**Hand-over after the visit to the prosthetics clinics, for design**

The clinics want a left above-knee prosthetic leg with a processor-controlled hydraulic knee, ordered from our catalogue and fitted by their own prosthetists. Their wearers walk outdoors, use stairs and work at a bench or on the floor. We plan 500 legs a year.

**Wearer and loads**
- Wearers weigh up to 125 kg, with 1500 N on the leg at the peak of a step. The leg has to pass ISO 10328.
- The knee must resist 100 N m of bending from straight to a seated 90°, and must stiffen within 0.1 s when the wearer stumbles.
- It must bend at least 115° for kneeling.
- When seated, the wearer wants to swing the shin aside by hand, to change shoes or get into a car. At all other times that movement must hold 50 N m.
- If the supply or the control fails, the knee must go stiff, not loose.

**Size and mass**
- First size: knee axis 500 mm above the sole, a 260 mm foot, and a stump of about 175 by 150 mm near the groin. Taller wearers should need only one simple piece changed.
- The prosthetist must be able to ease whatever touches the skin.
- Between socket and foot it goes under trousers: at most 100 mm wide and 135 mm deep.
- The whole leg weighs at most 5 kg.

**Fits the clinics' parts**
- Pyramid couplings: 50 mm ball seat, 16 mm pyramid, M8 set screws. They must tilt at least 6° each way at socket, knee and foot.
- 30 mm shin tube, and M36 x 1.5 thread under the socket.

**Use**
- 40 hours between charges.
- Rain, splashes, sweat and dust.

We are a machining and moulding shop. We lay no carbon laminate, and we hold no high-strength titanium.

## Design

**1. What the leg has to carry.** The 1500 N can act at the ball of the foot, 116 mm ahead of the ankle's centre: 1500 N x 0.116 m = 174 N m at the ankle. The knee's case is 100 N m of bending, and the turning joint's is 50 N m of twist.

**2. Where the shin turns aside.** From the top I stack socket, double adapter, rotator, knee, tube and foot. A rotator below the knee would only spin the foot of a seated wearer. Above the knee it swings the whole shin, so it goes there.

Four pyramid joints give the alignment. The pyramids and the fluted receivers are stainless 420 at 46 HRC; the rotator's body, the receiver above the knee, is 7075 aluminium. The foot pyramid's neck is 13.7 mm across at its narrowest, so 174 N m would make 406 MPa there even without help from the dome.

**3. One axle and a straight damper.** A four-bar knee has four pivots to seal and keep free of play; a single axle has one, and a magnet in its end gives the knee angle directly. A rotary vane damper would be short, but it seals along straight edges and corners. A piston and its rod seal with round stock rings.

The damper acts on a 20.5 mm lever. Its arm is 13.7 mm with the knee straight, 20.2 mm at 60° and 15.4 mm at 90°. Straight is the worst case up to 90°: 100 N m / 13.7 mm = 7.3 kN, which on a 26 mm bore is 138 bar. A 20 mm bore would need 233 bar. A relief valve opens at 160 bar, or 8.5 kN.

**4. Braking each way separately.** Bending and straightening need different settings, both ready at the same moment, so each has its own rotary valve and gearmotor; one shared core would tie the two settings together. Oil enters each core through opposite side windows, so high pressure does not push it sideways or endways. Only the gallery's 2 bar acts on its end: 0.2 MPa x 28 mm² = 6 N. The motor gives 0.015 N m rated and 0.06 N m peak, mostly for seal friction. At 1200°/s, the 65° from open to stance takes 54 ms.

A sprung plunger takes up the volume of the 10 mm rod. A light spring under the piston helps the shin forward.

**5. Frame and bearings.** The frame is 7075 aluminium, 54 mm over its sides and 62.4 mm over the bearing cheeks. The damper's thrust puts about 7.3 / 2 = 3.7 kN on each needle bearing, and less when body weight counters it. The needles run on a hardened 12 mm axle. Two hard polyurethane pads, 3 mm thick, end the travel at 0° and 130°, so that the piston never has to be the stop.

**6. Cell and wires.** The cell and main board sit in front of the damper, under an aluminium lid that takes knocks. The cell holds 3.3 Ah x 3.6 V = 11.9 Wh, so 40 hours allow 0.30 W on average. No wire crosses the knee. The motor lead has a slack loop at the damper's lower pivot, where the movement is only a few degrees. Strain gauges in the tube read load and toe moment.

**7. A lock without shake.** A spring wedges a tapered steel bolt into a notch in the rotor. At about 15 mm radius, 50 N m is 3.3 kN on its flank. Pressing the button 4.5 mm moves the bolt clear into the rotor's hollow. A plain round pin would need clearance to enter, and the wearer would feel it at each step.

**8. A socket that can be eased.** A single rigid cup is hard to reshape at the clinic. I use a soft LDPE inner socket, 2.5 mm thick, in a windowed frame that carries the load. With no laminate available, the frame is moulded round a steel anchor, with a 4.5 mm wall, in PPA, a partly aromatic nylon, with 35% glass. Common glass-filled nylon 6 takes up water and falls to about 110 MPa, which would leave the frame little margin; PPA keeps about 190 MPa when moist. The anchor's 2 mm prongs lie in the middle of the wall, which keys through their holes.

**9. A foot that springs.** A solid keel would give no spring, so I use two aluminium leaves. The main leaf is 45 x 13 mm. At its clamp the toe load has a lever of 132 mm, so 198 N m makes 156 MPa. Just inside the clamp, the lower bolt's 8.5 mm hole leaves 36.5 mm of width: if the clamp has taken none of the moment by then, that is 193 MPa before the notch. How much it takes has to be worked out before release, and the leaf widened there if that is too little. An 11 mm leaf would see 217 MPa at every step, close to its fatigue strength, and an 8 mm one over 400 MPa. The thickness costs some spring: the toes give about 6 mm under 1500 N, where 11 mm would give 10. The sole leaf is 7 mm thick, and 10 mm where the heel bends it over the main leaf: 1500 N x 76 mm = 114 N m makes 137 MPa there, against 169 MPa at 9 mm. A silicone shell gives the foot its shape and grip.

**10. Covers.** A soft polyurethane calf cover and kneecap shield the front and sides of the knee. Its back stays open, so that the thigh can fold in, and there the damper relies on its own seals. The calf cover opens at a rear seam, so it comes off without taking the leg apart.

**Making, at 500 a year**
- Socket and foot pyramids, double adapter, ankle receiver and rotor: turned, milled and tempered 420. Rotator body: turned and milled 7075.
- Knee head and anchor: investment castings, because fork, nose and prongs would waste most of a bar; seats and threads are machined.
- Knee frame, cylinder and foot leaves: milled 7075. Pockets open to the front, rear or sides. Damper barrels are honed, and seals enter over 30° cones.
- Socket frame: moulded, with 1.5° draft in the windows. Inner socket: hot sheet draped over a model of the stump.
- Covers: moulded polyurethane. Foot shell: silicone pressed round a two-part last.
- Electronics case, axle caps and motor housing: sintered PA12, which needs no mould.
- Bought: needle bearings, bushes, seals, relief valve, gearmotors, cell, gauges, plugs and screws.

**Assembly and service**
1. Press the bearings into the frame and bond the stop pads.
2. Build the damper, fill it with filtered oil, bleed it, and pin on the knee head.
3. Lay both in the frame from behind; fit washers, seals, axle, lower pin and caps.
4. Clamp in the tube with its ankle receiver and gauges, then fit the electronics.
5. Close the calf cover round the frame and fit the dust cap.
6. Bolt up the foot, stretch on its shell and join it to the tube.
7. Add rotator, double adapter and socket; align, then button on the kneecap.

For service, the kneecap unbuttons and the calf cover opens. Four screws free the lid with the cell.

**Check against the brief**
- 125 kg, 1500 N, ISO 10328: to be tested. A break in the socket frame or a foot leaf drops the wearer, so both need the cyclic test on first articles, the frame when moist, and release waits until both pass.
- 100 N m to 90°: met, at no more than 138 bar, below the relief valve's 160. Beyond about 102° the relief valve limits the brake; at 120° about 46 N m remain.
- Stiff within 0.1 s: to be tested with the flexion valve's return spring and new gearmotor; 54 ms is the present motor's turning time alone.
- 115° of bend: met, 130°. With the knee joint tilted fully to the rear the rotator meets the damper at about 121°, so the prosthetist then builds up the flexion pad.
- Turning aside: met; the pressed bolt reaches 12.5 mm from the axis, inside the rotor's hollow of 13 mm radius. Holding 50 N m: to be tested.
- Stiff on failure: missed. A reserve capacitor turns the flexion valve to stance if cell, plug or fuse fails. But the valves have no return spring, so a broken motor, motor lead or main board leaves them where they are, and at best a buzzer warns. Before release the flexion valve needs a return spring to stance, and a stronger gearmotor that opens the valve against spring and seal, yet lets the spring drive it backwards when the current stops. The current that holds the valve open counts against the 0.30 W. Still to be worked out are the spring's torque against the drag of the core's seal, a gearmotor that this spring can turn backwards, and room for both at the motor housing. The model doesn't yet have this change: it has the present gearmotor and no return spring.
- Knee height: met, 499 mm. Taller wearers get a longer tube, supplied with its gauges and ankle receiver bonded in; this one can hardly be shortened, because the gauges need the 23 mm between clamp and ankle bore. Whether the clinics take this bonded unit as the one simple piece is still to be asked.
- Foot: met, about 262 mm long. Stump: met, about 173 by 149 mm inside near the groin.
- Skin contact can be eased: met in the frame's windows and above its brim, by warming the inner socket. Elsewhere it isn't shown: the frame leaves only 0.5 mm there, and needs more room where the stump may want relief.
- 100 by 135 mm under trousers: met, about 90 by 121 mm.
- 5 kg: to be weighed. The pieces add up to about 4.5 kg, and the flexion valve's spring and stronger gearmotor will add a little to that.
- Couplings, tube and thread: met; the joints tilt 7°.
- No carbon laminate or high-strength titanium: met; only the rotator's nut is titanium, of unalloyed grade 2.
- 40 hours: to be tested against the 0.30 W.
- Rain, sweat and dust: to be tested. Long descents also heat the oil: the buzzer calls for a rest at 70 °C, and from 85 °C the knee stays stiff until it cools.

design.py (build123d, millimetres) builds the pieces and their assembly, and ends with product, the parts list, where each made piece names the folder of its shop programs. Its other words: bodies: what moves as one, the first standing still; joins: how the copies of a body hold; joints: a tree, each at 0 in the pose drawn; after: joints that move first; holds_by: the pair that keeps a setting, or hand, or load; stops: copies that meet at the end of a range; loops: pins that close a linkage; springs: their two ends; cables: drawn only; order: each copy with the way it comes from, and how far; show: about six seconds of the product at work; stands: false if it is held, hung or bolted down; comes_out: pulls right out; flexes: a piece that bends as the hinge; in_place: wound, tied or threaded where it sits; carries: the load of its use; yearly: how many are made in a year; spec: the ratings, loads, sizes and flows of such a product; drives: what moves each axis. Part 1 of 4:

FILE: design.py
"""Modular above-knee prosthetic leg (left) with a processor-controlled hydraulic knee.

In every link's frame x points to the rear, y to the inner side and z up the limb.
Outlines are corners (u, v, fillet, bow); bow is the radius of an arc that leads to the corner.
"""

import functools
import math
from bisect import bisect
from collections import namedtuple
from itertools import accumulate

from build123d import *


def sin(degrees):
    return math.sin(math.radians(degrees))


def cos(degrees):
    return math.cos(math.radians(degrees))


def tan(degrees):
    return math.tan(math.radians(degrees))


Drilling = namedtuple("Drilling", "at along d depth tap tap_depth sink point cone", defaults=(0, 0, 0, 118, 90))
UP, DOWN = (Align.CENTER, Align.CENTER, Align.MIN), (Align.CENTER, Align.CENTER, Align.MAX)
SIDES = (-1, 1)
PITCH = {1.6: 0.35, 2: 0.4, 2.5: 0.45, 3: 0.5, 4: 0.7, 5: 0.8, 6: 1, 8: 1.25}
TAP_DRILL = {2: 1.6, 2.5: 2.05, 3: 2.5, 4: 3.3, 5: 4.2, 6: 5, 8: 6.8}
LEAD_IN, SEAL_LEAD = 0.5, 30  # seals enter over a 30 degree cone

# ---- Pose: mid swing
KNEE_AT, THIGH_LEAN, SHIN_LEAN, TOE_OUT = (3.6, 0, 516.5), 35, 28, 7
FLEXION, FULL_FLEXION = THIGH_LEAN + SHIN_LEAN, 130
ROTOR_SEAT_Z, SOCKET_Z, SOCKET_SEAT_Z, SOLE_DROP, FOOT_SEAT_Z = 37.5, 134, 137.5, 499, 139.5

# ---- Modular pyramid and receiver (50 mm seat, 16 mm pyramid, M8 set screws), from the seat's centre
SEAT_R, DOME_R, ALIGNMENT = 25, 18, 7
NECK_R, NECK_BLEND, PYRAMID_TOP, PYRAMID_HALF, FACE_LEAN, ROOT_Z, ROOT_BLEND = 9.5, 3, 35.5, 8, 8, 23, 4
CAVITY_R, CAVITY_Z, MOUTH_R = 13.5, 36.6, 15.5
RIM_R, BULGE_R, BULGE_FROM, BULGE_TO = 16.6, 20, 24.5, 33.5
FLUTE_R, FLUTE_AT, FLUTE_TO = 8, 24.8, 41
SET_SCREW_Z, SET_SCREW_L, SET_SCREW_BACK = 31, 14, 4.4
DOME_Z, NECK_Z, MOUTH_Z, SEAT_Z = (math.sqrt(SEAT_R**2 - r**2) for r in (DOME_R, NECK_R, MOUTH_R, CAVITY_R))
FACE_X = PYRAMID_HALF - (PYRAMID_TOP - SET_SCREW_Z) * tan(FACE_LEAN)
DOME = ((DOME_R, DOME_Z), (NECK_R, NECK_Z, NECK_BLEND, -SEAT_R), (NECK_R, PYRAMID_TOP - LEAD_IN), (NECK_R - LEAD_IN, PYRAMID_TOP), (0, PYRAMID_TOP))
FACE_CUT = ((PYRAMID_HALF + 6 * tan(FACE_LEAN), PYRAMID_TOP + 6), (PYRAMID_HALF - (PYRAMID_TOP - ROOT_Z) * tan(FACE_LEAN), ROOT_Z, ROOT_BLEND), (SEAT_R, ROOT_Z), (SEAT_R, PYRAMID_TOP + 6))
SEAT = ((CAVITY_R, CAVITY_Z), (CAVITY_R, SEAT_Z), (MOUTH_R, MOUTH_Z, 0, SEAT_R), (RIM_R, MOUTH_Z), (BULGE_R, BULGE_FROM, 4))
SET_SCREW_PLACES = [Rot(0, 0, turn) * Pos(FACE_X, 0, SET_SCREW_Z) * Rot(0, 90 + FACE_LEAN, 0) * Pos(0, 0, SET_SCREW_L) for turn in range(0, 360, 90)]

# ---- Socket, from the lower end of its frame. Rows: height, front, back, half width, fullness
SOCKET_ROWS = ((-6, -20, 20, 20, 2), (0, -22, 24, 23, 2), (3, -26, 30, 27, 2), (8, -37, 35.5, 34, 2), (17, -52, 41, 43, 2.1), (30, -62, 46, 50, 2.1), (45, -69, 50.5, 55, 2.2), (62, -73, 55.5, 59, 2.2),
               (115, -76, 72, 67, 2.2), (170, -78, 86, 74, 2.2), (215, -80, 97, 79, 2.2), (263, -82, 110, 83, 2.2), (306, -84, 118, 85, 2.2), (351, -86, 121, 87, 2.2))
FRAME_WALL, FRAME_DRAFT = 4.5, 1.5
LINER_WALL, NEST_GAP, SOCKET_FLOOR = 2.5, 0.5, 7
FRONT_WINDOW = ((-100, 62), (-31, 60, 19), (-17, 215, 24), (-100, 193))
REAR_WINDOW = ((130, 50), (20, 55, 17), (37, 201, 20), (130, 138))
FRAME_BRIM = ((-100, 247), (-5, 278, 20), (-3, 328, 22), (47, 331, 24), (48, 270, 28), (130, 186), (140, 366), (-100, 366))
# On the inner side the windows end sooner, in long curves, and leave a deep strut for the sideways load. Rows: x and fillet at the lower edge, the corner between, x and fillet at the upper edge
WINDOW_ENDS = (((-67, 2), (-45, 100, 85), (-56, 20)), ((47, 2), (30, 92, 85), (46, 20)))
GROIN_ENDS, GROIN = (-66, 66), (-10, 240, 80)  # on the inner side the brim dips
# Height of the inner socket's brim every 15 degrees
LINER_BRIM = (262, 262, 262, 263, 265, 269, 273, 277, 283, 295, 312, 332, 343, 342, 327, 301, 282, 272, 269, 268, 265, 263, 262, 262)
FLARE_R, FLARE_TURN = 12, 60
AIR_VALVE_AT, AIR_VALVE_DIP, AIR_VALVE_D, AIR_RING_D = (-63.5, 0, 33), 27, 16, 22
AIR_SEAT, AIR_WASHER_FREE, AIR_WASHER_T = -7, 1.5, 1.15  # the flat of the inner socket that the valve clamps between two washers
AIR_VALVE = Pos(AIR_VALVE_AT) * Rot(0, -90 - AIR_VALVE_DIP, 0)

# ---- Anchor with the M36 x 1.5 thread of rotating adapters. Only its ring and clamp lug stand out of the frame
ANCHOR_Z, ANCHOR_R, ANCHOR_THREAD, ANCHOR_PITCH, ANCHOR_LUG, LUG_HALF = -10.5, 20.5, 36, 1.5, 28, 7
ANCHOR_TOP, ANCHOR_SCREW, ANCHOR_SLIT = 4.5, (23.5, -6), 2
BAND_TOP, BAND_SLIT, BAND_ROOT = -1.5, 1, 6  # a cross slit frees both ends of the clamp band from the part of the ring that the frame holds
PRONGS, PRONG_W, PRONG_SPREAD, PRONG_T, PRONG_TOP, PRONG_HOLES, PRONG_HOLE_D = 4, 17, 8, 2, 24, (26, 34), 5  # the prongs lie buried in the frame's wall, which keys through their holes
PYRAMID_BACK, PYRAMID_HOLLOW = 1, (14, 16)

# ---- Double adapter
WAIST_R, WAIST_FROM = 15, 40.5
WAIST_BORE_R = 13
ADAPTER_SPAN = SOCKET_SEAT_Z - ROTOR_SEAT_Z

# ---- Rotation adapter
RING_R, RING_FROM, RING_TOP, BUTTON_D, BUTTON_Z, BUTTON_OUT = 24, 41, 54.5, 7, 41, 29
ROTOR_FLOOR, ROTOR_D, ROTOR_FLANGE, ROTOR_WASHER, ROTOR_PLAY = 45.5, 40, 3.5, 0.5, 0.06
# The nut, M44 x 1, is tightened with 80 N m onto a shoulder of the body: its 12 kN keep it seated at 100 N m. The washers are picked by thickness for the rotor's end play
NUT_THREAD, NUT_SEAT_Z, NUT_RELIEF, NUT_SKIRT, NUT_SLOT, NUT_SLOTS, END_PLAY = 44, 49, 1.4, (40.2, 42.6), (3, 1.2), 6, 0.02
NUT_SCREW_Z, NUT_SCREW_L = 52.2, 4  # an M2 screw on the inner side enters a hole that is drilled in the tightened nut
LOCK_W, LOCK_L, LOCK_R, LOCK_Z, LOCK_TOP, LOCK_TRAVEL, LOCK_PLAY, LOCK_CORNER = 8, 10, 16.9, 38, 49.1, 4.5, 0.04, 1.5
LOCK_TAPER, LOCK_SPARE = 5, 0.4  # the spring wedges the bolt's tooth into its notch, short of the slot's end
NOTCH_DEPTH, ROTOR_HOLLOW, BUTTON_STUD, BUTTON_RELIEF, BUTTON_FLOOR = 3.3, (13, 7), 7, (2.9, 1.5), 7
NUT_Z = ROTOR_FLOOR + ROTOR_FLANGE + 2 * ROTOR_WASHER + END_PLAY
ROTOR_BASE = ROTOR_FLOOR + ROTOR_WASHER - ROTOR_SEAT_Z

# ---- Knee head and axle. The axle lies behind and below the centre of the pyramid's seat; lever, nose and fork are measured from the axle
AXLE_X, AXLE_Z, HEAD_TOP, DOME_FOOT = 10, -5, 16.5, 13.5
LEVER, LEVER_RISE, PIVOT_X, PIVOT_Z, PIN_D = 20.5, 49, 16, -171, 8  # the damper's arm is 14 mm straight, 20 at 60 degrees and 15 at 90; its dead centre, at 134, lies beyond full flexion
HEAD_HALF, BODY_HALF, BARREL_R, NOSE_X, NOSE_Z, LEVER_END, TAIL_DROP = 19.95, 13.5, 13, -29, -6, 31, 9
FORK_HALF, FORK_BOSS_R, FORK_PAD_R, FORK_SLOT, FORK_CUTTER, FORK_CUTS = 15, 8, 7, 16.3, 63, ((36.7, 12), (39.2, -6))  # one cut clears the rod's eye, and one the rod
HEAD_WINDOW = ((-25.5, -2, 3), (-BARREL_R - 1, -2, 3), (-BARREL_R - 1, 8, 8), (3, 17.5, 2), (-25.5, 17.5, 3))
AXLE_D, AXLE_FLAT, AXLE_FLAT_L, AXLE_SCREW_L = 12, 5.4, 8, 10
THRUST_D, THRUST_T, BEARING_D, BEARING_L = 22, 1, 16, 10  # the head has 0.2 of side play between the washers; an O-ring round each keeps water from the needles
MAGNET_D, MAGNET_T, MAGNET_SUNK, MAGNET_CUP = 6, 3, 2, (8, 4.5)
CAP_D, CAP_FLANGE, CAP_CROWN, CAP_H, CAP_ROOM, CAP_SCREW_R, CAP_SCREW_ANGLES, CAP_NOTCH = 33, 2.5, 23.4, 5.7, (21, 4.5), 14, (90, 210, 330), (6, 3.6)
CAP_SNOUT, CAP_SEAL_L = 9, 4
ANGLE_BOARD_D, ANGLE_BOARD_T, ANGLE_SOCKET = 20.5, 1, -6.1
LEVER_X, LEVER_Z = LEVER * cos(LEVER_RISE), LEVER * sin(LEVER_RISE)
PIN_X, PIN_Z = LEVER * cos(LEVER_RISE - FLEXION), LEVER * sin(LEVER_RISE - FLEXION)

# ---- Knee frame
CHEEK_R, CHEEK_HALF, SIDE_HALF, ROOM_HALF, EYE_ROOM_HALF = 17, 31.2, 27, 21.05, 16.2
BUMPER_X, BUMPER_Z, BUMPER_L, BUMPER_W, BUMPER_T = -22.5, -23, 12.5, 30, 3  # one pad ends extension and one flexion; they are thin and hard, 60 Shore D, so that the loaded knee stays off its damper
FRAME_FRONT, BRIDGE_TOP, BRIDGE_REAR, BRIDGE_BOTTOM, WEB_X, WEB_BOTTOM, WINDOW_BOTTOM, POCKET_R = -31, NOSE_Z - BUMPER_T, -TAIL_DROP - BUMPER_T, -32, -27.5, -62, -196, 6.5
TUBE_D, TUBE_WALL, TUBE_TOP, CUP_D = 30, 2, -214, 26  # modular 30 mm tube
CLAMP_R, CLAMP_TOP, CLAMP_BOTTOM, CLAMP_LUG, CLAMP_SCREW, CLAMP_SLIT, SLIT_SAW, SLIT_SAW_AT = 18.5, -220, -252, 29, (22, -242), 2, 50, (36.5, -234)
CHARGE_AT, SENSOR_HOLE, SENSOR_HOLE_D, SIDE_WINDOW, COVER_SCREW = (22, -204), (-17, -45), 8, ((-7, -90), (2, -134), 20), (0, -34)
SIDE_HOLE, SIDE_HOLE_D = (-4, -60), 20  # lightens the side plates
FRAME_SIDE = ((CHEEK_R, 0), (-CHEEK_R * cos(45), CHEEK_R * sin(45)), (FRAME_FRONT, CHEEK_R / cos(45) + FRAME_FRONT, 8), (FRAME_FRONT, -80, 40), (-21, -164, 40), (-CLAMP_R, -207, 40), (-CLAMP_R, CLAMP_BOTTOM),
              (CLAMP_LUG, CLAMP_BOTTOM, 4), (CLAMP_LUG, -230, 6), (CHARGE_AT[0], -220, 10), (CHARGE_AT[0], -195, 10), (29, -178, 15), (29, -158, 15), (14, -107, 60), (14, -30, 40))
FRAME_FLANK = ((CHEEK_HALF, CHEEK_R + 1), (CHEEK_HALF, -18.5, 3), (SIDE_HALF, -25.5, 8.5), (SIDE_HALF, -181, 20), (CLAMP_R, -214, 20), (CLAMP_R, CLAMP_BOTTOM))
FRAME_WINDOW = ((ROOM_HALF, WEB_BOTTOM, POCKET_R), (ROOM_HALF, -158, POCKET_R), (EYE_ROOM_HALF, -165, 2), (EYE_ROOM_HALF, WINDOW_BOTTOM, POCKET_R))
GAUGE_Z, GAUGE_L, GAUGE_SPAN, GAUGE_T = -262, 12, 40, 0.8  # strain gauges inside the tube, front and rear, between clamp and spigot

# ---- Damper, from its lower pivot
GLAND_R, GLAND_TOP, CYLINDER_TOP = 20, 134, 115
BLOCK_SLOPE = ((22.5, CYLINDER_TOP), (25, 110), (25, 100, 8), (43.5, 68, 3), (43.5, 55, 3), (37, 43))
BORE, CYLINDER_R, CYLINDER_BOTTOM, BULKHEAD, BLOCK_FRONT, BLOCK_HALF, RIB_HALF, RIB_END, RIB_BOTTOM, RIB_BLEND = 26, 17, 14, (42, 47), 12, 19, 3.5, 26, 29, 3.2
END_THREAD, END_THREAD_L, END_SPIGOT, END_RELIEF, GLAND_SEAL_SEAT = 28, 7.5, 6.5, (26.4, 2), 28.8  # M28 x 1
ROD_D, ROD_L, ROD_STUD, ROD_RELIEF, PISTON_T = 10, 66.5, 12.5, (6.2, 2), 10
EYE_R, EYE_HALF, EYE_L, EYE_NECK, EYE_ROOT, EYE_BLANK_R = 7.5, 7, 13, 6.5, 1, 11  # the eye is one with the rod; its bushes see 70 MPa straight and 62 at 90 degrees at 100 N m
ROD_SEAL, GUIDE_THREAD, GUIDE_L, WIPER_GROOVE, SPANNER_R = (18, 5), 22, 14, (12.5, 2), 14.5
# Grooves: root, middle, width. The piston runs on its guide band and never touches the barrel
PISTON_PLAY, PISTON_GROOVE, BAND_GROOVE, PISTON_BOSS = 0.4, (21.1, 2.4, 2.2), (22.9, 6.9, 4.2), (20.3, 3)
# At full flexion the plunger has 4.5 mm left: 2.4 ml, which the 30 ml of oil fill at 135 degrees C
PLUNGER_PLAY, PLUNGER_GROOVE, PLUNGER_T, PLUNGER_Z, PLUNGER_STUB, PLUNGER_SEAT, SPRING_SEAT_D = 0.2, (22.6, 5, 2.6), 8, 26.8, (14, 2), 4, 20.4
END_FLANGE, END_SEAT_Z, LOWER_EYE_R, LOWER_EYE_HALF, VENT_D, LOCK_RING_T, LOCK_RING_FLATS = (7, 9), 10, 9, 15, 2, 3, 32
VALVE_X, VALVE_Y, VALVE_D, VALVE_TOP, SLEEVE_Z, SLEEVE_GROOVE_D, CORE_D, CORE_BORE, WINDOW_D = 24, 11.5, 11, 67.5, (43.1, 66), 8.6, 6, 3.5, 2.5
SLEEVE_PRESS, SKIRT_D, SKIRT_BORE, SKIRT_TOP, STOP_TOP, STOP_HALF, STOP_SCREW_Z = 0.035, 10.8, 8.6, 53, 48, 1, 46.3
SEAL_Z, DRAIN_Z, DRAIN_D, CORE_Z, COLLAR_T, BLADE, BLADE_PLAY, COUPLER_D, VALVE_TURN = 56, 58, 1, 51.7, 1, (1.5, 1.8), 0.1, 8, 90
METER_W, METER_DEPTH, METER_FROM, METER_TO, METER_BOW = 0.4, 0.6, 14, 62, 2.6  # the slits that trail the core's windows close evenly from 0.4 mm2 at 50 degrees to nil at 87
PORT_Y, GALLERY_X, RISER_X, LOWER_PORT_Z, UPPER_PORT_Z, PLUNGER_PORT_Z, FILL_Z, BLEED_X = 10, 20, 15, 61, 106.5, 40.3, 72, 18
OIL_WAY_D, PLUG_D, PLUG_L, OUTLET_X, OUTLET_D, WASHER_T = 3.5, 4, 4, 21.5, 5, 1
CHECK_X, CHECK_BORE, CHECK_DEPTH, CHECK_PORT_D, CHECK_BALL, CHECK_PLUG_L = 34.5, 7, 14.5, 3.5, 5, 8  # M8 x 1; a swing of 70 ml/s loses 1.5 bar, of 2.3 absolute in the gallery
CHECK_LIFT, CHECK_NOSE, CHECK_POCKET, CHECK_HEAD, CHECK_KEY = 1.5, 4, 3.1, (14.5, 3), (4, 3.5)  # the plug's nose holds the spring, and centres and stops the ball short of the outlet
CHECK_COLLAR = (8.5, 0.8)  # centres the M8 bonded seal, 8.7 x 14, whose steel ring the head covers
RELIEF_VALVE, FILL_VALVE = (8, 5, 10, 10), (6, 6, 9, 5)  # thread, its length, across flats, height of the head
PLATE_T, PLATE_X, PLATE_SCREW, PLATE_DOWEL, DOWEL_D, DOWEL_L, DOWEL_SLOT = 3.5, (17.5, 37), (33.7, 6), (32.5, 15), 2, 6, 1.2
HOUSING_WALL, HOUSING_PLAY, HOUSING_FLOOR, HOUSING_CHAMFER, HOUSING_EAR, HOUSING_HOLE = 1.2, 0.3, (5, 6.5), 3, (19, 2.5), (23, 5)
PROBE_X, PROBE_D, PROBE_L = 24.3, 3, 8  # a thermistor reaches through the housing to the rib of the gallery
BUSH_D, BUSH_L, BUSH_FLANGE, PIN_HEAD, CLIP_GROOVE = 10, 7.5, (15, 1), (11, 1.5), (7, 0.95)
BUSH_PRESS = 0.04  # a wrapped bush is sold this much over its seat, and closes to its bore as it goes in
BLOCK_REAR, BLOCK_BOTTOM = BLOCK_SLOPE[3][0], BLOCK_SLOPE[-1][1]
MOTOR_Z = BLOCK_BOTTOM - PLATE_T
DAMPER_L, DAMPER_LEAN = math.hypot(PIN_X - PIVOT_X, PIN_Z - PIVOT_Z), math.degrees(math.atan2(PIN_X - PIVOT_X, PIN_Z - PIVOT_Z))
PISTON_Z = DAMPER_L - EYE_L - ROD_L - PISTON_T

# ---- N20 gearmotor with encoder
MOTOR_W, MOTOR_H, MOTOR_GEARS, MOTOR_CAN, MOTOR_L, MOTOR_BOSS, MOTOR_SCREWS, MOTOR_SCREW_SEAT = 12, 10, 9, 15, 32, (4, 0.8), 9, 1.7
SHAFT_D, SHAFT_FLAT, SHAFT_L = 3, 1, 10

# ---- Coil springs: wire, outside, active coils, free and fitted length
Coil = namedtuple("Coil", "wire outer coils free fitted")
CHECK_SEAT = BLOCK_HALF - CHECK_DEPTH - (CHECK_BORE - CHECK_PORT_D) / 2 / tan(59) + math.sqrt(CHECK_BALL**2 - CHECK_PORT_D**2) / 2
RETURN_SPRING = Coil(1.4, 23.5, 5, 71, PISTON_Z - BULKHEAD[1])  # shot-peened; 15 to 41 N; a stride works it from 340 to 680 MPa
PLUNGER_SPRING = Coil(2, 19.5, 3.5, 32, PLUNGER_Z + PLUNGER_SEAT - END_SEAT_Z)  # holds the gallery at 1.3 to 2.1 bar
CHECK_SPRING = Coil(0.2, 2.8, 8, 6.8, 5.8)  # opens at 0.1 bar, and is 4.3 long at full lift
BUTTON_SPRING = Coil(0.6, 6.2, 6, 18, LOCK_R - LOCK_L + BUTTON_FLOOR)  # 5 to 11 N

# ---- Electronics case, from the middle of its back; x along it, z to the front
CASE_AT, CASE_LEAN, CASE_L, CASE_W, CASE_H, CASE_R, CASE_WALL, CASE_FLOOR, CASE_CORNER = (-9, -111), 6, 86, 41.8, 15, 6, 2, 1.5, (34.3, 13.4)
LID_SCREW, CASE_SCREW, BOARD_SCREW, GASKET_FREE, GASKET_T, LID_T = (38.5, 16.7), (37.5, 4), (20, 14.8), 2, 1.3, 2
BOARD_L, BOARD_W, BOARD_T, BOARD_Z = 62, 36, 1.6, 5
CELL_D, CELL_L, CELL_Z, CELL_PLAY, CELL_TAPE, HUMP_WALL, HUMP_CORNER = 18.4, 68, 20.4, 0.3, 0.05, 1.6, 3.1
CRADLE_L, CRADLE_DEPTH, CRADLE_END = CELL_L + 3, 1, 2  # a trough of the cell's own radius, in which its tape lies
LID_FOOT_D, SOUND_PORT, SOUND_PORT_D, MEMBRANE = 4.6, (9, -15), 2.5, (6, 0.2)
GROMMET_W, GROMMET_NOTCH, GROMMET_Z, LEAD_Y = 4.5, 4, 8.5, 8.2
BOARD_SOCKETS = [(end * (BOARD_L / 2 - 3.6), y, pins) for end, y, pins in ((-1, 8.8, 11), (-1, -3.9, 2), (-1, -12.2, 4), (1, -LEAD_Y, 4), (1, LEAD_Y, 5))]  # motors, charger, gauges, angle sensor, cell
Plug = namedtuple("Plug", "pitch mouth grip high")
LATCHED, SMALL = Plug(1.25, 2.45, 2, 4.1), Plug(1, 2.6, 2, 2.8)  # JST GH and SH
CASE_PLACE = Pos(CASE_AT[0], 0, CASE_AT[1]) * Rot(0, -90 - CASE_LEAN, 0)
GROMMETS = [((CASE_WALL - CASE_L) / 2, y) for y in (-LEAD_Y, LEAD_Y, 0)] + [((CASE_L - CASE_WALL) / 2, -LEAD_Y)]

# ---- Protector. Rows as for the socket
CALF_ROWS = ((-261, -18, 23, 18, 2.2), (-256, -21, 31, 23, 2.4), (-247, -23, 36, 26, 2.6), (-230, -25, 38, 28, 2.6), (-218, -27, 34, 30, 2.7), (-192, -31, 40, 34, 2.8), (-167, -37, 51, 39, 2.8),
             (-147, -41.5, 60, 42, 2.8), (-125, -44.5, 67, 44, 2.8), (-92, -46, 65, 43, 2.8), (-64, -46, 58, 41, 2.8), (-20, -46, 58, 41, 2.8))
KNEECAP_ROWS = ((-64, -49, 61, 44, 2.8), (-44, -49, 61, 44, 2.8), (-17, -52, 61, 44, 2.8), (8, -52, 58, 44, 2.8), (20, -50, 55, 43, 2.8), (26, -47, 52, 41, 2.8), (30, -43, 47, 36, 2.8))
COVER_WALL, CALF_FLOOR, KNEECAP_CEILING = 2.5, -258, 27.5
PANEL_STEP, FLUTE = 1, (19, -127, 9, 70, 3)  # the calf's side flute: x, z, breadth, length, depth
CALF_OPENING = ((-60, -48), (-15, -27, 60), (23, -25), (24, -66, 50), (47, -100, 90), (72, -133), (90, -133), (90, -2), (-60, -2))
SHIN_PANEL = ((-60, -68), (-27, -64, 3), (-23, -96, 90), (-13, -121, 25), (-21, -152, 90), (-22, -192, 200), (-19, -244), (-60, -244))
CALF_PANEL = ((80, -106), (49, -106, 2), (34, -173, 200), (22, -213, 200), (9, -251, 3), (80, -251))
CALF_SCOOP = ((4, -69), (15, -93, 20), (48, -104), (48, -48), (15, -48, 6))
SCOOP_RIB, CALF_DIMPLE = ((18, -62), (20, -62), (24, -78), (29, -93), (26, -93), (20, -78)), (0, -61, 7)
KNEECAP_OUTLINE = ((-60, -61), (-10, -40, 90), (24, -38, 4), (38, 32, 24), (-60, 32))
KNEECAP_PAD = ((-62, 24), (-30, 24, 4), (-40, -2, 50), (-44, -48, 2), (-10, -35, 90), (30, -33), (30, -63), (-62, -63))
KNEECAP_PANEL = ((-10, 16, 8), (-27, -14, 60), (-35, -41, 2), (-8, -32, 80), (14, -31, 3), (16, -12, 40), (26, 15, 9))
KNEECAP_GROOVE = ((-45, -32), (-41, -1, 50), (-31.5, 25.5, 6), (20, 25.5, 10), (30, 10, 12), (23, -29, 1), (18, -29, 1), (19, -12, 40), (26, 9, 10), (18, 21.5, 8), (-28, 21.5, 5), (-37, -2, 50), (-42.5, -32))
KNEECAP_MOUTH = (-35, 25.5, 12)  # front, half width and corner of the top opening
BARB_AT, BARB_Y, FRONT_BARB, BARB_D, BARB_HEAD, BARB_L = (15, -33), 37.6, (-43.1, -48.5), 5, (7.5, 2.5), 4.6  # three headed pegs button the kneecap to the calf cover
KNEE_RIB_Y, KNEE_RIB_T, KNEE_RIB_Z, PORT_HOLE_D, KEY_HOLE_D = 24, 3, -32, 15, 10  # two ribs stand on the frame's front when the wearer kneels
COVER_BOSS_D, SPACER_D, SPACER_L, COVER_WASHER = 12, 6, 10, (4.3, 9, 0.8)
SEAM_W, SEAM_TOP, CLASP_Z, CLASP_SIZE, CLASP_PAD, PEG_Y, PEG_D, PEG_BARB = 1, -110, -218, (9, 26, 2), (31.5, 35.5), 7.5, 4, (5.4, 2)  # the cover opens at the rear
# The dust cap, from the charging socket's face: its tab stands clear of the cover, and its tether runs round to a hole in the inner side
DUST_PLUG, DUST_HEAD_D, STRAP_OUT, STRAP_SIDE, STRAP_BEND, STRAP_W, STRAP_T, TAB_L = (6, 3), 14, 16.3, 32.8, 22, 6, 1.5, 20
TETHER_X, TETHER_D, TETHER_L, TETHER_BARB = 6, 3, 3.8, (4.4, 2)
COVER_SCREW_SEAT = SIDE_HALF + SPACER_L

# ---- Ankle and foot, from the sole
COLLAR_R, COLLAR_TOP = 16.5, 42.5
# The spigot is pressed into the tube's bored end with retaining compound; its wall thins toward the tip, so that it bends with the tube
SPIGOT_L, SPIGOT_SEAT_D, SPIGOT_PRESS, SPIGOT_ROOT, SPIGOT_BORE_R, SPIGOT_TAPER = 40, 26.2, 0.06, 0.8, 10.5, (12, 25)
UPRIGHT_X, UPRIGHT_TOP, FOOT_BOLTS, CLAMP_PLATE_T, CLAMP_PLATE_L, FOOT_FLANGE_R = 10, 144, (134, 109), 5, 54, 24
FOOT_HALF = 18.5
SPRING_W, MAIN_T, SOLE_T = 45, 13, 7
MAIN_BEND, MAIN_TOE, MAIN_TOE_W, MAIN_TOE_T, MAIN_TAPER, SOLE_Z, SOLE_BOLT, TOE_SPLIT = 66, -120, 34, 4, -82, 12, (-74, 11), (-100, 3)
FLEXURE, FLEXURE_AT = 3, (0, 0, 38)  # 2.5 degrees, and 6 mm at the toes, under 1500 N
SOLE_PLAN = ((48, -21, 20), (-40, -24, 150), (-115, -29, 60), (-152, -23, 16), (-152, 29, 16), (-110, 29, 60), (-40, 24, 150), (48, 21, 20))
BELLY_T, BELLY_ENDS, BELLY_FLAT, BELLY_BLEND = 10, (-92, -5), (-82, -56), 12  # between the shell's pads the sole is thicker, where the heel bends it over the keel
WEDGE_SIDE, WEDGE_W = ((-27, 19), (27, 19), (27, 33), (5, 45), (-27, 23)), 38
FLANGE_TOP, ADAPTER_BOTTOM = 16, -44.5  # the foot adapter, from its seat's centre
# Two bosses key the steel pyramid to the adapter, and two M6 screws of class 12.9 draw it down from below with 15 N m
BOSS_Y, BOSS_D, BOSS_L, BOSS_PLAY, BOSS_ROOT, PYRAMID_SCREW_L, PYRAMID_SCREW_SUNK = 11, 12, 6, 0.1, 0.5, 55, 6
ADAPTER_SIDE = ((-FOOT_FLANGE_R, FLANGE_TOP), (-FOOT_FLANGE_R, 9.5, 2), (-15, 1.5, 10), (-9, -27.5, 40), (-10, ADAPTER_BOTTOM, 3), (UPRIGHT_X, ADAPTER_BOTTOM, 3), (UPRIGHT_X, 8.5, 4), (FOOT_FLANGE_R, 8.5), (FOOT_FLANGE_R, FLANGE_TOP))
# Rows fan from the toes to the rim: instep x, z, sole x, z, outer and inner y, fullness above and below, widest line, crest
FOOT_ROWS = ((-179, 26, -179, 19, -4, 24, 2, 2, 0.5, 6), (-173, 31, -173, 12, -22, 34, 2.3, 2.6, 0.5, 10), (-159, 35, -159, 6, -38, 41, 2.4, 3, 0.45, 14), (-140, 41, -140, 3, -45, 43, 2.3, 3.4, 0.4, 16),
             (-118, 47, -112, 1, -46, 44, 2.1, 3.6, 0.36, 15), (-98, 56, -80, 3, -43, 40, 2, 3.6, 0.33, 12), (-80, 67, -45, 5, -39, 35, 2, 3.6, 0.32, 8), (-69, 76, -5, 3, -35, 33, 2.1, 3.4, 0.34, 5),
             (-63, 82, 32, 0, -34, 33, 2.2, 3.2, 0.36, 3), (-60, 85, 55, 5, -34, 34, 2.2, 3, 0.38, 2), (-57, 88, 64, 22, -34, 34, 2.3, 2.8, 0.42, 1), (-53, 92, 60, 52, -33, 33, 2.3, 2.5, 0.46, 0),
             (-49, 97, 53, 86, -33, 33, 2.4, 2.4, 0.5, 0))
TOES = (((-128, 23, 26), 17, (-185, 25, 28), 13), ((-130, 6, 29), 12, (-189, 4, 26), 9), ((-128, -9, 25), 11, (-183, -11, 24), 8), ((-124, -22, 22), 11, (-172, -24, 21), 8), ((-116, -32, 18), 11, (-157, -34, 18), 7))
SHELL_OPENING, RIM_T, RIM_BLEND = (81, 55), 3, 2
SHELL_WALL, BALL_PAD, HEEL_PAD, SIDE_RIBS = 2, (-116, 1, 42, 36), (20, 0, 56, 42), (-122, -8, 20)
TOE_POCKET, TOE_RIB_Y, POCKET_RIB_T, HEEL_GROOVE, SHELL_GRIP = -135, 14, 4, 36, 0.3  # the toe pocket is 17 deep, the heel groove 12

KNEE = Pos(KNEE_AT) * Rot(0, THIGH_LEAN, 0)
THIGH = KNEE * Pos(-AXLE_X, 0, -AXLE_Z)
SOCKET = THIGH * Pos(0, 0, SOCKET_Z)
SHIN = KNEE * Rot(0, -FLEXION, 0)
FOOT = SHIN * Pos(0, 0, -SOLE_DROP) * Rot(0, 0, TOE_OUT)
DAMPER = SHIN * Pos(PIVOT_X, 0, PIVOT_Z) * Rot(0, DAMPER_LEAN, 0)
CASE = SHIN * CASE_PLACE
SOCKET_SEAT, ROTOR_SEAT, FOOT_SEAT = THIGH * Pos(0, 0, SOCKET_SEAT_Z) * Rot(180, 0, 0), THIGH * Pos(0, 0, ROTOR_SEAT_Z), FOOT * Pos(0, 0, FOOT_SEAT_Z)
ADAPTER_ENDS = (Pos(0, 0, 0), Pos(0, 0, ADAPTER_SPAN) * Rot(180, 0, 0))


# ---- Sketches and features that the pieces share


def outline(corners):
    """A face through the corners, with their arcs and fillets."""
    corners = [(*c, 0, 0)[:4] for c in corners]
    with BuildSketch() as sketch:
        with BuildLine():
            for a, b in zip(corners[-1:] + corners, corners):
                if b[3]:
                    RadiusArc(a[:2], b[:2], b[3])
                else:
                    Line(a[:2], b[:2])
        make_face()
        for u, v, radius, _ in corners:
            if radius:
                fillet(sketch.vertices().sort_by_distance((u, v, 0))[0], radius)
    return sketch.sketch


def both_sides(half):
    return (*half, *((-c[0], *c[1:]) for c in reversed(half)))


def turn(profile):
    revolve(Plane.XZ * outline(profile), Axis.Z)


def across(corners, plane=Plane.XZ, mode=Mode.SUBTRACT, half=150):
    extrude(plane * outline(corners), amount=half, both=True, mode=mode)


def facing(at, way):
    """A place whose z points the given way."""
    return Plane(at, z_dir=way, x_dir=(0, 0, 1) if abs(Vector(way).normalized().Z) < 0.9 else (1, 0, 0)).location


def tapped(at, along, size, thread, depth=None):
    return Drilling(at, along, TAP_DRILL[size], depth or thread + 2.5 * PITCH[size], size, thread)


def seat_bore(x, half, z, d):
    """A reamed bore along y through both faces of a piece, with its lead-in."""
    return Drilling((x, half, z), (0, -1, 0), d, 2 * half + 1, sink=round(d) + 2 * LEAD_IN)


def far_mouths(bores):
    return [bore._replace(at=(bore.at[0], -bore.at[1], bore.at[2]), along=(0, 1, 0), depth=1, point=180) for bore in bores]


def drill(holes):
    """Drilled holes with their points, threads (at the major diameter) and countersinks."""
    for hole in holes:
        r, mouth = hole.d / 2, max(hole.tap, hole.d) / 2
        profile = [(0, 0), (hole.sink / 2, 0), (mouth, (hole.sink / 2 - mouth) / tan(hole.cone / 2))] if hole.sink else [(0, 0), (mouth, 0)]
        profile += [(mouth, hole.tap_depth), (r, hole.tap_depth)] if hole.tap else []
        profile += [(r, hole.depth), (0, hole.depth + r / tan(hole.point / 2))]
        add(facing(hole.at, hole.along) * Solid.revolve((Plane.XZ * outline(profile)).face(), 360, Axis.Z), mode=Mode.SUBTRACT)


def ring(bore, outside, start, end, inner=0, outer=0):
    """Profile of a plain ring, with chamfers at its inner and outer edges."""
    a, b = bore / 2, outside / 2
    profile = ((a + inner, start), (b - outer, start), (b, start + outer), (b, end - outer), (b - outer, end), (a + inner, end), (a, end - inner), (a, start + inner))
    return tuple(dict.fromkeys(profile))


def groove(outside, root, middle, width):
    return (outside / 2, middle - width / 2), (root / 2, middle - width / 2), (root / 2, middle + width / 2), (outside / 2, middle + width / 2)


def turned(profile):
    with BuildPart() as piece:
        turn(profile)
    return piece.part


def eased(rows, count):
    """Rows at even steps, on curves through the given ones that never overshoot them."""
    steps = [math.dist(a[:4], b[:4]) for a, b in zip(rows, rows[1:])]
    rates = [[(v - u) / h for u, v in zip(a, b)] for a, b, h in zip(rows, rows[1:], steps)]
    slopes = [rates[0], *([2 * p * q / (p + q) if p * q > 0 else 0 for p, q in zip(a, b)] for a, b in zip(rates, rates[1:])), rates[-1]]
    run, out = [0, *accumulate(steps)], []
    for i in range(count):
        s = run[-1] * i / (count - 1)
        k = min(bisect(run, s), len(steps)) - 1
        t, h = (s - run[k]) / steps[k], steps[k]
        out.append([(1 + 2 * t) * (1 - t) ** 2 * a + t * (1 - t) ** 2 * h * p + t * t * (3 - 2 * t) * b + t * t * (t - 1) * h * q
                    for a, b, p, q in zip(rows[k], rows[k + 1], slopes[k], slopes[k + 1])])
    return [(row, out[max(k - 1, 0)], out[min(k + 1, count - 1)]) for k, row in enumerate(out)]


def oval(full_ahead, full_behind, count):
    """Points round a unit section: fullness 2 is an ellipse, 4 nearly square."""
    for k in range(count):
        c, s = cos(360 * k / count), sin(360 * k / count)
        n = full_ahead if c > 0 else full_behind
        r = (abs(c) ** n + abs(s) ** n) ** (-1 / n)
        yield r * c, r * s


def hoop(points):
    return Wire(Edge.make_spline([Vector(p) for p in points], periodic=True, parameters=list(range(len(points) + 1))))


def skin(rings):
    return Solid.make_loft([hoop(points) for points in rings])


def levels(rows, wall, count):
    """The eased rows, a wall's thickness further in."""
    for (z, front, back, half, full), below, above in eased(rows, count):
        less = [wall * math.hypot(1, (above[i] - below[i]) / (above[0] - below[0])) for i in (1, 2, 3)]
        yield z, front + less[0], back - less[1], half - less[2], full


@functools.cache
def limb(rows, wall=0, flute=None, count=24, around=24):
    """A smooth body along z through the rows, or what lies a wall's thickness inside it."""
    rings = []
    for z, front, back, half, full in levels(rows, wall, count):
        points = []
        for u, v in oval(full, full, around):
            x = (front + back + u * (back - front)) / 2
            sunk = flute[4] * math.exp(-(((x - flute[0]) / flute[2]) ** 2) - ((z - flute[1]) / flute[3]) ** 2) if flute else 0
            points.append((x, v * (half - sunk), z))
        rings.append(points)
    return skin(rings)


def above(solid, z, keep=Keep.TOP):
    return solid.split(Plane.XY.offset(z), keep)


def panel(corners, solid):
    """The part of a body that lies within a side outline."""
    with BuildPart() as patch:
        across(corners, mode=Mode.ADD)
        add(solid, mode=Mode.INTERSECT)
    return patch.part


def recess(corners, floor):
    """All that lies within a side outline and outside the body that forms its floor."""
    with BuildPart() as patch:
        across(corners, mode=Mode.ADD)
        add(floor, mode=Mode.SUBTRACT)
    return patch.part


def pyramid_faces():
    for quarter in range(4):
        across(FACE_CUT, Plane.XZ.rotated((0, 0, 90 * quarter)), half=DOME_R)


def set_screw_holes(seat=Pos(0, 0, 0)):
    places = [seat * place for place in SET_SCREW_PLACES]
    return [tapped(tuple(place.position), tuple(-Plane(place).z_dir), 8, 12, 14) for place in places]


def flute_plan():
    with BuildSketch() as sketch:
        with PolarLocations(FLUTE_AT, 4, 45):
            Circle(FLUTE_R)
    return sketch.sketch


def lug_plan(radius, reach, blend=5.5):
    """A clamp collar with its lug."""
    with BuildSketch() as sketch:
        Circle(radius)
        Rectangle(reach, 2 * LUG_HALF, align=(Align.MIN, Align.CENTER))
        fillet([v for v in sketch.vertices() if abs(abs(v.Y) - LUG_HALF) < 0.01 and v.X < reach - 1], blend)
    return sketch.sketch


def clamp_holes(x, z):
    """An M5 clamp screw from the inner side: spot face, clearance up to the slit, thread beyond it."""
    return [Drilling((x, 20, z), (0, -1, 0), 9, 20 - LUG_HALF, point=180), Drilling((x, LUG_HALF, z), (0, -1, 0), 5.5, LUG_HALF, point=180), tapped((x, 0, z), (0, -1, 0), 5, 13, 15)]


def corners_of(x, y):
    return [(sx * x, sy * y) for sx in SIDES for sy in SIDES]


# ---- Socket


SOCKET_LEVELS = [tuple(row) for row, _, _ in eased(SOCKET_ROWS, 800)]
SOCKET_ANGLES = range(90, 450, 360 // len(LINER_BRIM))
FLARE_START = [brim - FLARE_R * sin(FLARE_TURN) for brim in LINER_BRIM]
LINER_OUTSIDE, LINER_INSIDE, PRONG_COVER = FRAME_WALL + NEST_GAP, FRAME_WALL + NEST_GAP + LINER_WALL, (FRAME_WALL - PRONG_T) / 2


def socket_spot(z, angle):
    """A point of the frame's outside, at an angle from the rear, and the ways into and up the wall there."""
    def point(height, a):
        k = min(max(bisect(SOCKET_LEVELS, (height,)), 1), len(SOCKET_LEVELS) - 1)
        low, high = SOCKET_LEVELS[k - 1:k + 1]
        _, front, back, half, full = (u + (v - u) * (height - low[0]) / (high[0] - low[0]) for u, v in zip(low, high))
        r = (abs(cos(a)) ** full + abs(sin(a)) ** full) ** (-1 / full)
        return Vector((front + back + r * cos(a) * (back - front)) / 2, r * sin(a) * half, height)

    up = (point(z + 1, angle) - point(z - 1, angle)).normalized()
    return point(z, angle), up.cross(point(z, angle + 1) - point(z, angle - 1)).normalized(), up


def level(points, z):
    return [Vector(p.X, p.Y, z) for p in points]


def socket_rings(depth, floor, tops, shares):
    """Rings of points a depth under the frame's outside, at shares of the way from a level floor to the given heights."""
    def point(z, angle):
        spot, inward, _ = socket_spot(z, angle)
        return spot + inward * depth

    starts = len(tops) * [floor]
    for _ in range(12):
        starts = [z + floor - point(z, angle).Z for z, angle in zip(starts, SOCKET_ANGLES)]
    first, *rings = ([point(start + share * (top - start), angle) for start, top, angle in zip(starts, tops, SOCKET_ANGLES)] for share in shares)
    return [level(first, floor), *rings]


@functools.cache
def socket_body(depth, floor, top=SOCKET_ROWS[-1][0], count=30):
    """All that lies a depth or more under the frame's outside."""
    *rings, last = socket_rings(depth, floor, len(SOCKET_ANGLES) * [top], [k / count * (0.12 + 0.88 * k / count) for k in range(count + 1)])
    return skin([*rings, level(last, top)])


def opening(outer, inner):
    """An outline for each side, drawn out from the middle with draft."""
    with BuildPart() as cut:
        for corners, side in zip((outer, inner), SIDES):
            edge = Plane.XZ * outline(corners).wire()
            add(Solid.make_loft([edge, Pos(0, 100 * side, 0) * edge.offset_2d(100 * tan(FRAME_DRAFT), Kind.INTERSECTION)], ruled=True))
    return cut.part


def on_edge(far, near, x):
    """A corner, moved along its edge to x."""
    return x, far[1] + (near[1] - far[1]) * (x - far[0]) / (near[0] - far[0]), near[2]


def shortened(corners, low, middle, high):
    start, end = ((*on_edge(*edge, x)[:2], radius) for edge, (x, radius) in ((corners[:2], low), (corners[:1:-1], high)))
    return corners[0], start, middle, end, corners[-1]


def air_hole(d, start, depth):
    return Drilling(tuple((AIR_VALVE * Pos(0, 0, start)).position), tuple(-Plane(AIR_VALVE).z_dir), d, depth)


FRAME_AIR_HOLE, LINER_AIR_HOLE = air_hole(AIR_RING_D + 0.5, 1, FRAME_WALL + 5), air_hole(AIR_VALVE_D + 0.5, AIR_SEAT + 1, LINER_WALL + 3)


@functools.cache
def socket_frame_body():
    with BuildPart() as body:
        add(socket_body(0, 0))
        for corners, end in zip((FRONT_WINDOW, REAR_WINDOW), WINDOW_ENDS):
            add(opening(corners, shortened(corners, *end)), mode=Mode.SUBTRACT)
        front, rear = (on_edge(*edge, x) for edge, x in zip((FRAME_BRIM[:2], FRAME_BRIM[5:3:-1]), GROIN_ENDS))
        add(opening(FRAME_BRIM, (FRAME_BRIM[0], front, GROIN, rear, *FRAME_BRIM[5:])), mode=Mode.SUBTRACT)
    return body.part


@functools.cache
def socket_frame_room():
    with BuildPart() as room:
        add(socket_body(FRAME_WALL, SOCKET_FLOOR))
        turn(((0, ANCHOR_TOP), (ANCHOR_THREAD / 2 + 1, ANCHOR_TOP), (ANCHOR_THREAD / 2 + 1.5, SOCKET_FLOOR), (0, SOCKET_FLOOR)))
    return room.part


def make_socket_frame():
    with BuildPart() as frame:
        add(socket_frame_body())
        add(socket_frame_room(), mode=Mode.SUBTRACT)
        add(anchor_blank(), mode=Mode.SUBTRACT)
        drill([FRAME_AIR_HOLE])
    return frame.part


def flare_ring(depth, turn_out):
    """Points round the inner socket's brim, where its wall has turned out by an angle."""
    spots, inwards, _ = zip(*map(socket_spot, FLARE_START, SOCKET_ANGLES))
    ways = [(after - before).cross(inward).normalized() for inward, before, after in zip(inwards, spots[-1:] + spots, spots[1:] + spots)]
    r = FLARE_R - LINER_INSIDE + depth
    return [spot + inward * (depth - r + r * cos(turn_out)) + way * r * sin(turn_out) for spot, inward, way in zip(spots, inwards, ways)]


@functools.cache
def limb_model(depth):
    """The model of the stump over which the inner socket is draped, or that model with the sheet on it."""
    shares = [0.9 * (1 - cos(angle)) / 2 + 0.1 * angle / 180 for angle in range(0, 181, 5)]
    side = socket_rings(depth, SOCKET_FLOOR + depth - LINER_OUTSIDE, FLARE_START, shares)
    flare = [side[-1], *(flare_ring(depth, angle) for angle in range(15, 76, 15))]
    skirt = [flare[-1], level([p + (p - q) * 0.6 for p, q in zip(flare[-1], flare[0])], SOCKET_ROWS[-1][0] + depth)]
    walls = [Shell.make_loft([hoop(points) for points in rings]).face() for rings in (side, flare, skirt)]
    model = Solid(Shell([Face(hoop(side[0])), *walls, Face(hoop(skirt[-1]))]))
    return model.split(Plane(AIR_VALVE).offset(AIR_SEAT + LINER_OUTSIDE - depth), Keep.BOTTOM)


def brim_plan():
    """The line along which the flare is trimmed."""
    first, *others = level(flare_ring(LINER_INSIDE, FLARE_TURN), 0)
    return Face(hoop([*others, first]))


def make_inner_socket():
    with BuildPart() as socket:
        extrude(brim_plan(), amount=SOCKET_ROWS[-1][0], dir=(0, 0, 1))
        add(limb_model(LINER_OUTSIDE), mode=Mode.INTERSECT)
        add(limb_model(LINER_INSIDE), mode=Mode.SUBTRACT)
        drill([LINER_AIR_HOLE])
    return socket.part

def prong_plan():
    reach = 3.5 * ANCHOR_R
    root, tip = (PRONG_W / 2 + (r - ANCHOR_R) * tan(PRONG_SPREAD) for r in (0, reach))
    with BuildSketch() as sketch:
        with PolarLocations(0, PRONGS, 180 / PRONGS):
            add(outline(((0, -root), (reach, -tip), (reach, tip), (0, root))))
        for radius in PRONG_HOLES:
            with PolarLocations(radius, PRONGS, 180 / PRONGS):
                Circle(PRONG_HOLE_D / 2, mode=Mode.SUBTRACT)
    return sketch.sketch


def prong_faces():
    """The two bodies between which the prongs lie."""
    return [socket_body(depth, floor, PRONG_TOP + 30, 14) for depth, floor in ((PRONG_COVER, PRONG_COVER), (PRONG_COVER + PRONG_T, ANCHOR_TOP))]


@functools.cache
def anchor_blank():
    """Prongs, ring and lug, without the bore."""
    lower, upper = prong_faces()
    with BuildPart() as blank:
        extrude(prong_plan(), amount=PRONG_TOP)
        add(lower, mode=Mode.INTERSECT)
        add(upper, mode=Mode.SUBTRACT)
        turn(ring(0, 2 * ANCHOR_R, BAND_TOP, ANCHOR_TOP))
        extrude(Plane.XY.offset(ANCHOR_Z) * collar_plan(), amount=BAND_TOP - ANCHOR_Z)
    return blank.part


def collar_plan():
    with BuildSketch() as sketch:
        add(lug_plan(ANCHOR_R, ANCHOR_LUG))
        fillet(sketch.vertices().group_by(Axis.X)[-1], 1.5)
    return sketch.sketch


def make_anchor():
    with BuildPart() as anchor:
        add(anchor_blank())
        with Locations((0, 0, ANCHOR_Z)):
            Cylinder(ANCHOR_THREAD / 2, PRONG_TOP - ANCHOR_Z, align=UP, mode=Mode.SUBTRACT)
            Box(2 * ANCHOR_R, ANCHOR_SLIT, BAND_TOP - ANCHOR_Z, align=(Align.MIN, Align.CENTER, Align.MIN), mode=Mode.SUBTRACT)
        with Locations((BAND_ROOT, 0, BAND_TOP)):
            Box(2 * ANCHOR_R, 2 * ANCHOR_R, BAND_SLIT, align=(Align.MIN, Align.CENTER, Align.MIN), mode=Mode.SUBTRACT)
        drill(clamp_holes(*ANCHOR_SCREW))
    return anchor.part


SOCKET_PYRAMID = ((0, PYRAMID_HOLLOW[1]), (PYRAMID_HOLLOW[0], PYRAMID_HOLLOW[1]), (PYRAMID_HOLLOW[0], PYRAMID_BACK), (DOME_R - 1, PYRAMID_BACK), (DOME_R, PYRAMID_BACK + 1), *DOME)


def make_socket_pyramid():
    with BuildPart() as pyramid:
        turn(SOCKET_PYRAMID)
        pyramid_faces()
    return pyramid.part


# ---- Double adapter and rotation adapter

ADAPTER_HALF = ((WAIST_BORE_R, CAVITY_Z + CAVITY_R - WAIST_BORE_R), *SEAT, (BULGE_R, BULGE_TO, 4), (WAIST_R, WAIST_FROM, 4))
DOUBLE_ADAPTER = (*ADAPTER_HALF, (WAIST_R, ADAPTER_SPAN - WAIST_FROM, 4), (BULGE_R, ADAPTER_SPAN - BULGE_TO, 4), (BULGE_R, ADAPTER_SPAN - BULGE_FROM, 4), (RIM_R, ADAPTER_SPAN - MOUTH_Z),
                  (MOUTH_R, ADAPTER_SPAN - MOUTH_Z), (CAVITY_R, ADAPTER_SPAN - SEAT_Z, 0, SEAT_R), (CAVITY_R, ADAPTER_SPAN - CAVITY_Z), (WAIST_BORE_R, ADAPTER_SPAN - ADAPTER_HALF[0][1]))


def make_double_adapter():
    with BuildPart() as adapter:
        turn(DOUBLE_ADAPTER)
        for end in ADAPTER_ENDS:
            extrude(Plane(end) * flute_plan(), amount=FLUTE_TO, mode=Mode.SUBTRACT)
            drill(set_screw_holes(end))
    return adapter.part


ROTOR_R = (ROTOR_D - ROTOR_PLAY) / 2
ROTOR = ((0, ROTOR_BASE + ROTOR_HOLLOW[1]), (ROTOR_HOLLOW[0], ROTOR_BASE + ROTOR_HOLLOW[1]), (ROTOR_HOLLOW[0], ROTOR_BASE), (ROTOR_R - 0.3, ROTOR_BASE), (ROTOR_R, ROTOR_BASE + 0.3),
         (ROTOR_R, ROTOR_BASE + ROTOR_FLANGE), (DOME_R, ROTOR_BASE + ROTOR_FLANGE), *DOME)


def lock_plan(outer, long, wide, corner):
    """The lock bolt or its way, from an outer end toward the axis."""
    with BuildSketch() as sketch:
        with Locations((0, long / 2 - outer)):
            RectangleRounded(wide, long, corner)
    return sketch.sketch


def tooth_plan(past=0):
    """The bolt's wedge, or the rotor's notch, which runs on past it."""
    long, corner = LOCK_L + past, LOCK_CORNER + 0.1 * (not past)
    return outline(both_sides(((LOCK_W / 2 - LEAD_IN / 2, LOCK_L - LOCK_R, corner), (LOCK_W / 2 - LEAD_IN / 2 - long * tan(LOCK_TAPER), -LOCK_R - past, corner))))


def lock_notch():
    return tooth_plan(LOCK_SPARE)


def lock_slot():
    return lock_plan(LOCK_R + LOCK_SPARE, LOCK_SPARE + LOCK_L + LOCK_TRAVEL, LOCK_W + LOCK_PLAY, LOCK_CORNER)


def bolt_plan():
    return lock_plan(LOCK_R, LOCK_L, LOCK_W, LOCK_CORNER + 0.1)


def make_rotor():
    with BuildPart() as rotor:
        turn(ROTOR)
        pyramid_faces()
        extrude(Plane.XY.offset(ROTOR_BASE) * lock_notch(), amount=NOTCH_DEPTH, dir=(0, 0, 1), mode=Mode.SUBTRACT)
    return rotor.part


ROTATOR_BODY = ((0, CAVITY_Z), *SEAT, (BULGE_R, BULGE_TO, 1), (RING_R, RING_FROM, 8), (RING_R, RING_TOP - LEAD_IN), (RING_R - LEAD_IN, RING_TOP), (NUT_THREAD / 2, RING_TOP), (NUT_THREAD / 2, NUT_SEAT_Z + NUT_RELIEF),
                (NUT_THREAD / 2 + 0.2, NUT_SEAT_Z + NUT_RELIEF), (NUT_THREAD / 2 + 0.2, NUT_SEAT_Z), (ROTOR_D / 2, NUT_SEAT_Z), (ROTOR_D / 2, ROTOR_FLOOR), (0, ROTOR_FLOOR))
NUT_SCREW_HOLE = tapped((0, RING_R, NUT_SCREW_Z), (0, -1, 0), 2, NUT_SCREW_L)
BUTTON_HOLE = Drilling((0, -RING_R, BUTTON_Z), (0, 1, 0), BUTTON_D, RING_R + BUTTON_FLOOR, point=180)


def make_rotator_body():
    with BuildPart() as body:
        turn(ROTATOR_BODY)
        drill([BUTTON_HOLE, NUT_SCREW_HOLE, *set_screw_holes()])
        extrude(Plane.XY.offset(ROTOR_FLOOR) * lock_slot(), amount=LOCK_Z - ROTOR_FLOOR, mode=Mode.SUBTRACT)
    return body.part


NUT_BORE_R, NUT_START = DOME_R + 0.1, NUT_SEAT_Z + (NUT_THREAD - NUT_SKIRT[1]) / 2
ROTATOR_NUT = ((NUT_BORE_R, NUT_Z), (NUT_SKIRT[0] / 2, NUT_Z), (NUT_SKIRT[0] / 2, NUT_SEAT_Z), (NUT_SKIRT[1] / 2, NUT_SEAT_Z), (NUT_THREAD / 2, NUT_START), (NUT_THREAD / 2, RING_TOP - LEAD_IN),
               (NUT_THREAD / 2 - LEAD_IN, RING_TOP), (NUT_BORE_R, RING_TOP))
NUT_LOCK_HOLE = Drilling((0, NUT_THREAD / 2, NUT_SCREW_Z), (0, -1, 0), 2.1, NUT_THREAD / 2 + NUT_SCREW_L - RING_R)


def make_rotator_nut():
    with BuildPart() as nut:
        turn(ROTATOR_NUT)
        with Locations((0, 0, RING_TOP)), PolarLocations(NUT_THREAD / 2, NUT_SLOTS):  # slots for the spanner
            Box(NUT_THREAD / 4, *NUT_SLOT, align=DOWN, mode=Mode.SUBTRACT)
        drill([NUT_LOCK_HOLE])
    return nut.part


def make_rotator_washer():
    return turned(ring(2 * DOME_R + 0.3, ROTOR_D - 0.3, 0, ROTOR_WASHER))


STUD_END, BUTTON_R = LOCK_R - BUTTON_STUD, BUTTON_D / 2 - 0.06
BUTTON = ((0, STUD_END), (1.5, STUD_END), (2, STUD_END + LEAD_IN), *groove(4, BUTTON_RELIEF[0], LOCK_R - BUTTON_RELIEF[1] / 2, BUTTON_RELIEF[1])[:3],  # M4
          (BUTTON_R - 0.3, LOCK_R), (BUTTON_R, LOCK_R + 0.3), (BUTTON_R, BUTTON_OUT, 1.5), (0, BUTTON_OUT))
BOLT_THREAD = tapped((0, -LOCK_R, BUTTON_Z), (0, 1, 0), 4, BUTTON_STUD + 1.5, LOCK_L + 1)


def make_release_button():
    return turned(BUTTON)


def make_lock_bolt():
    with BuildPart() as bolt:
        extrude(Plane.XY.offset(ROTOR_FLOOR) * bolt_plan(), amount=LOCK_Z + LOCK_PLAY - ROTOR_FLOOR)
        extrude(Plane.XY.offset(ROTOR_FLOOR) * tooth_plan(), amount=LOCK_TOP - ROTOR_FLOOR, dir=(0, 0, 1))
        drill([BOLT_THREAD])
    return bolt.part


def coil(spring):
    return turned(ring(spring.outer - 2 * spring.wire, spring.outer, 0, spring.fitted))


def make_button_spring():
    return coil(BUTTON_SPRING)


# ---- Knee


HEAD_SIDE, TAIL_SLOPE = Plane.XZ.shift_origin((AXLE_X, 0, AXLE_Z)), FULL_FLEXION - 90


def head_side():
    """Nose, barrel, the boss of the damper's pin, and the tail. Nose and tail meet the bumpers on the frame's bridge."""
    top = HEAD_TOP - AXLE_Z
    tail = [(x, x * tan(TAIL_SLOPE) - TAIL_DROP / cos(TAIL_SLOPE)) for x in (BARREL_R / 2, LEVER_END)]
    with BuildSketch() as sketch:
        add(outline(((LEVER_END, top, 4), (NOSE_X, top, 1), (NOSE_X, NOSE_Z, 1), (0, NOSE_Z), tail[0], (*tail[1], 4))))
        Circle(BARREL_R)
        with Locations((LEVER_X, LEVER_Z)):
            Circle(FORK_BOSS_R)
        fillet([v for v in sketch.vertices() if abs(v.Y - NOSE_Z) < 0.01 and v.X > -BARREL_R], 3)
    return HEAD_SIDE * sketch.sketch


def head_body(stock=0):
    """The head without its slot and holes. The casting has stock on the dome, and on the ends of barrel and boss."""
    with BuildPart() as body:
        extrude(head_side(), amount=BODY_HALF, both=True)
        across(HEAD_WINDOW, HEAD_SIDE)
        for bore, radius in zip(HEAD_BORES, (BARREL_R, FORK_PAD_R)):
            with Locations((bore.at[0], 0, bore.at[2])):
                Cylinder(radius, 2 * (bore.at[1] + stock), rotation=(90, 0, 0))
        turn(((0, DOME_FOOT), (DOME_R, DOME_FOOT, 1), *((r, z + stock * (z < ROOT_Z + 1), *more) for r, z, *more in DOME)))
        pyramid_faces()
    return body.part


HEAD_BORES = [seat_bore(AXLE_X, HEAD_HALF, AXLE_Z, AXLE_D), seat_bore(AXLE_X + LEVER_X, FORK_HALF, AXLE_Z + LEVER_Z, PIN_D)]
AXLE_SCREW_HOLES = [Drilling((AXLE_X + NOSE_X, 0, AXLE_Z), (1, 0, 0), 6.6, HEAD_WINDOW[1][0] - NOSE_X, point=180), tapped((AXLE_X + HEAD_WINDOW[1][0], 0, AXLE_Z), (1, 0, 0), 6, 11, 13)]


def make_knee_head():
    with BuildPart() as head:
        add(head_body())
        with Locations(*[(AXLE_X + x, 0, AXLE_Z + z) for x, z in FORK_CUTS]):
            Cylinder(FORK_CUTTER / 2, FORK_SLOT, rotation=(90, 0, 0), mode=Mode.SUBTRACT)
        drill(HEAD_BORES + far_mouths(HEAD_BORES) + AXLE_SCREW_HOLES)
    return head.part


AXLE_HALF = CHEEK_HALF - 0.2
CUP_SEAT = AXLE_HALF - MAGNET_CUP[1] + 0.2
AXLE = ((0, -AXLE_HALF), (AXLE_D / 2 - LEAD_IN, -AXLE_HALF), (AXLE_D / 2 - 0.005, LEAD_IN - AXLE_HALF), (AXLE_D / 2 - 0.005, AXLE_HALF - LEAD_IN), (AXLE_D / 2 - LEAD_IN, AXLE_HALF),
        (MAGNET_CUP[0] / 2 + 0.3, AXLE_HALF), (MAGNET_CUP[0] / 2, AXLE_HALF - 0.3), (MAGNET_CUP[0] / 2, CUP_SEAT), (0, CUP_SEAT - MAGNET_CUP[0] / 2 / tan(59)))


def make_axle():
    with BuildPart() as axle:
        turn(AXLE)
        with Locations((-AXLE_FLAT, 0, 0)):
            Box(AXLE_D, AXLE_D, AXLE_FLAT_L, align=(Align.MAX, Align.CENTER, Align.CENTER), mode=Mode.SUBTRACT)
    return axle.part
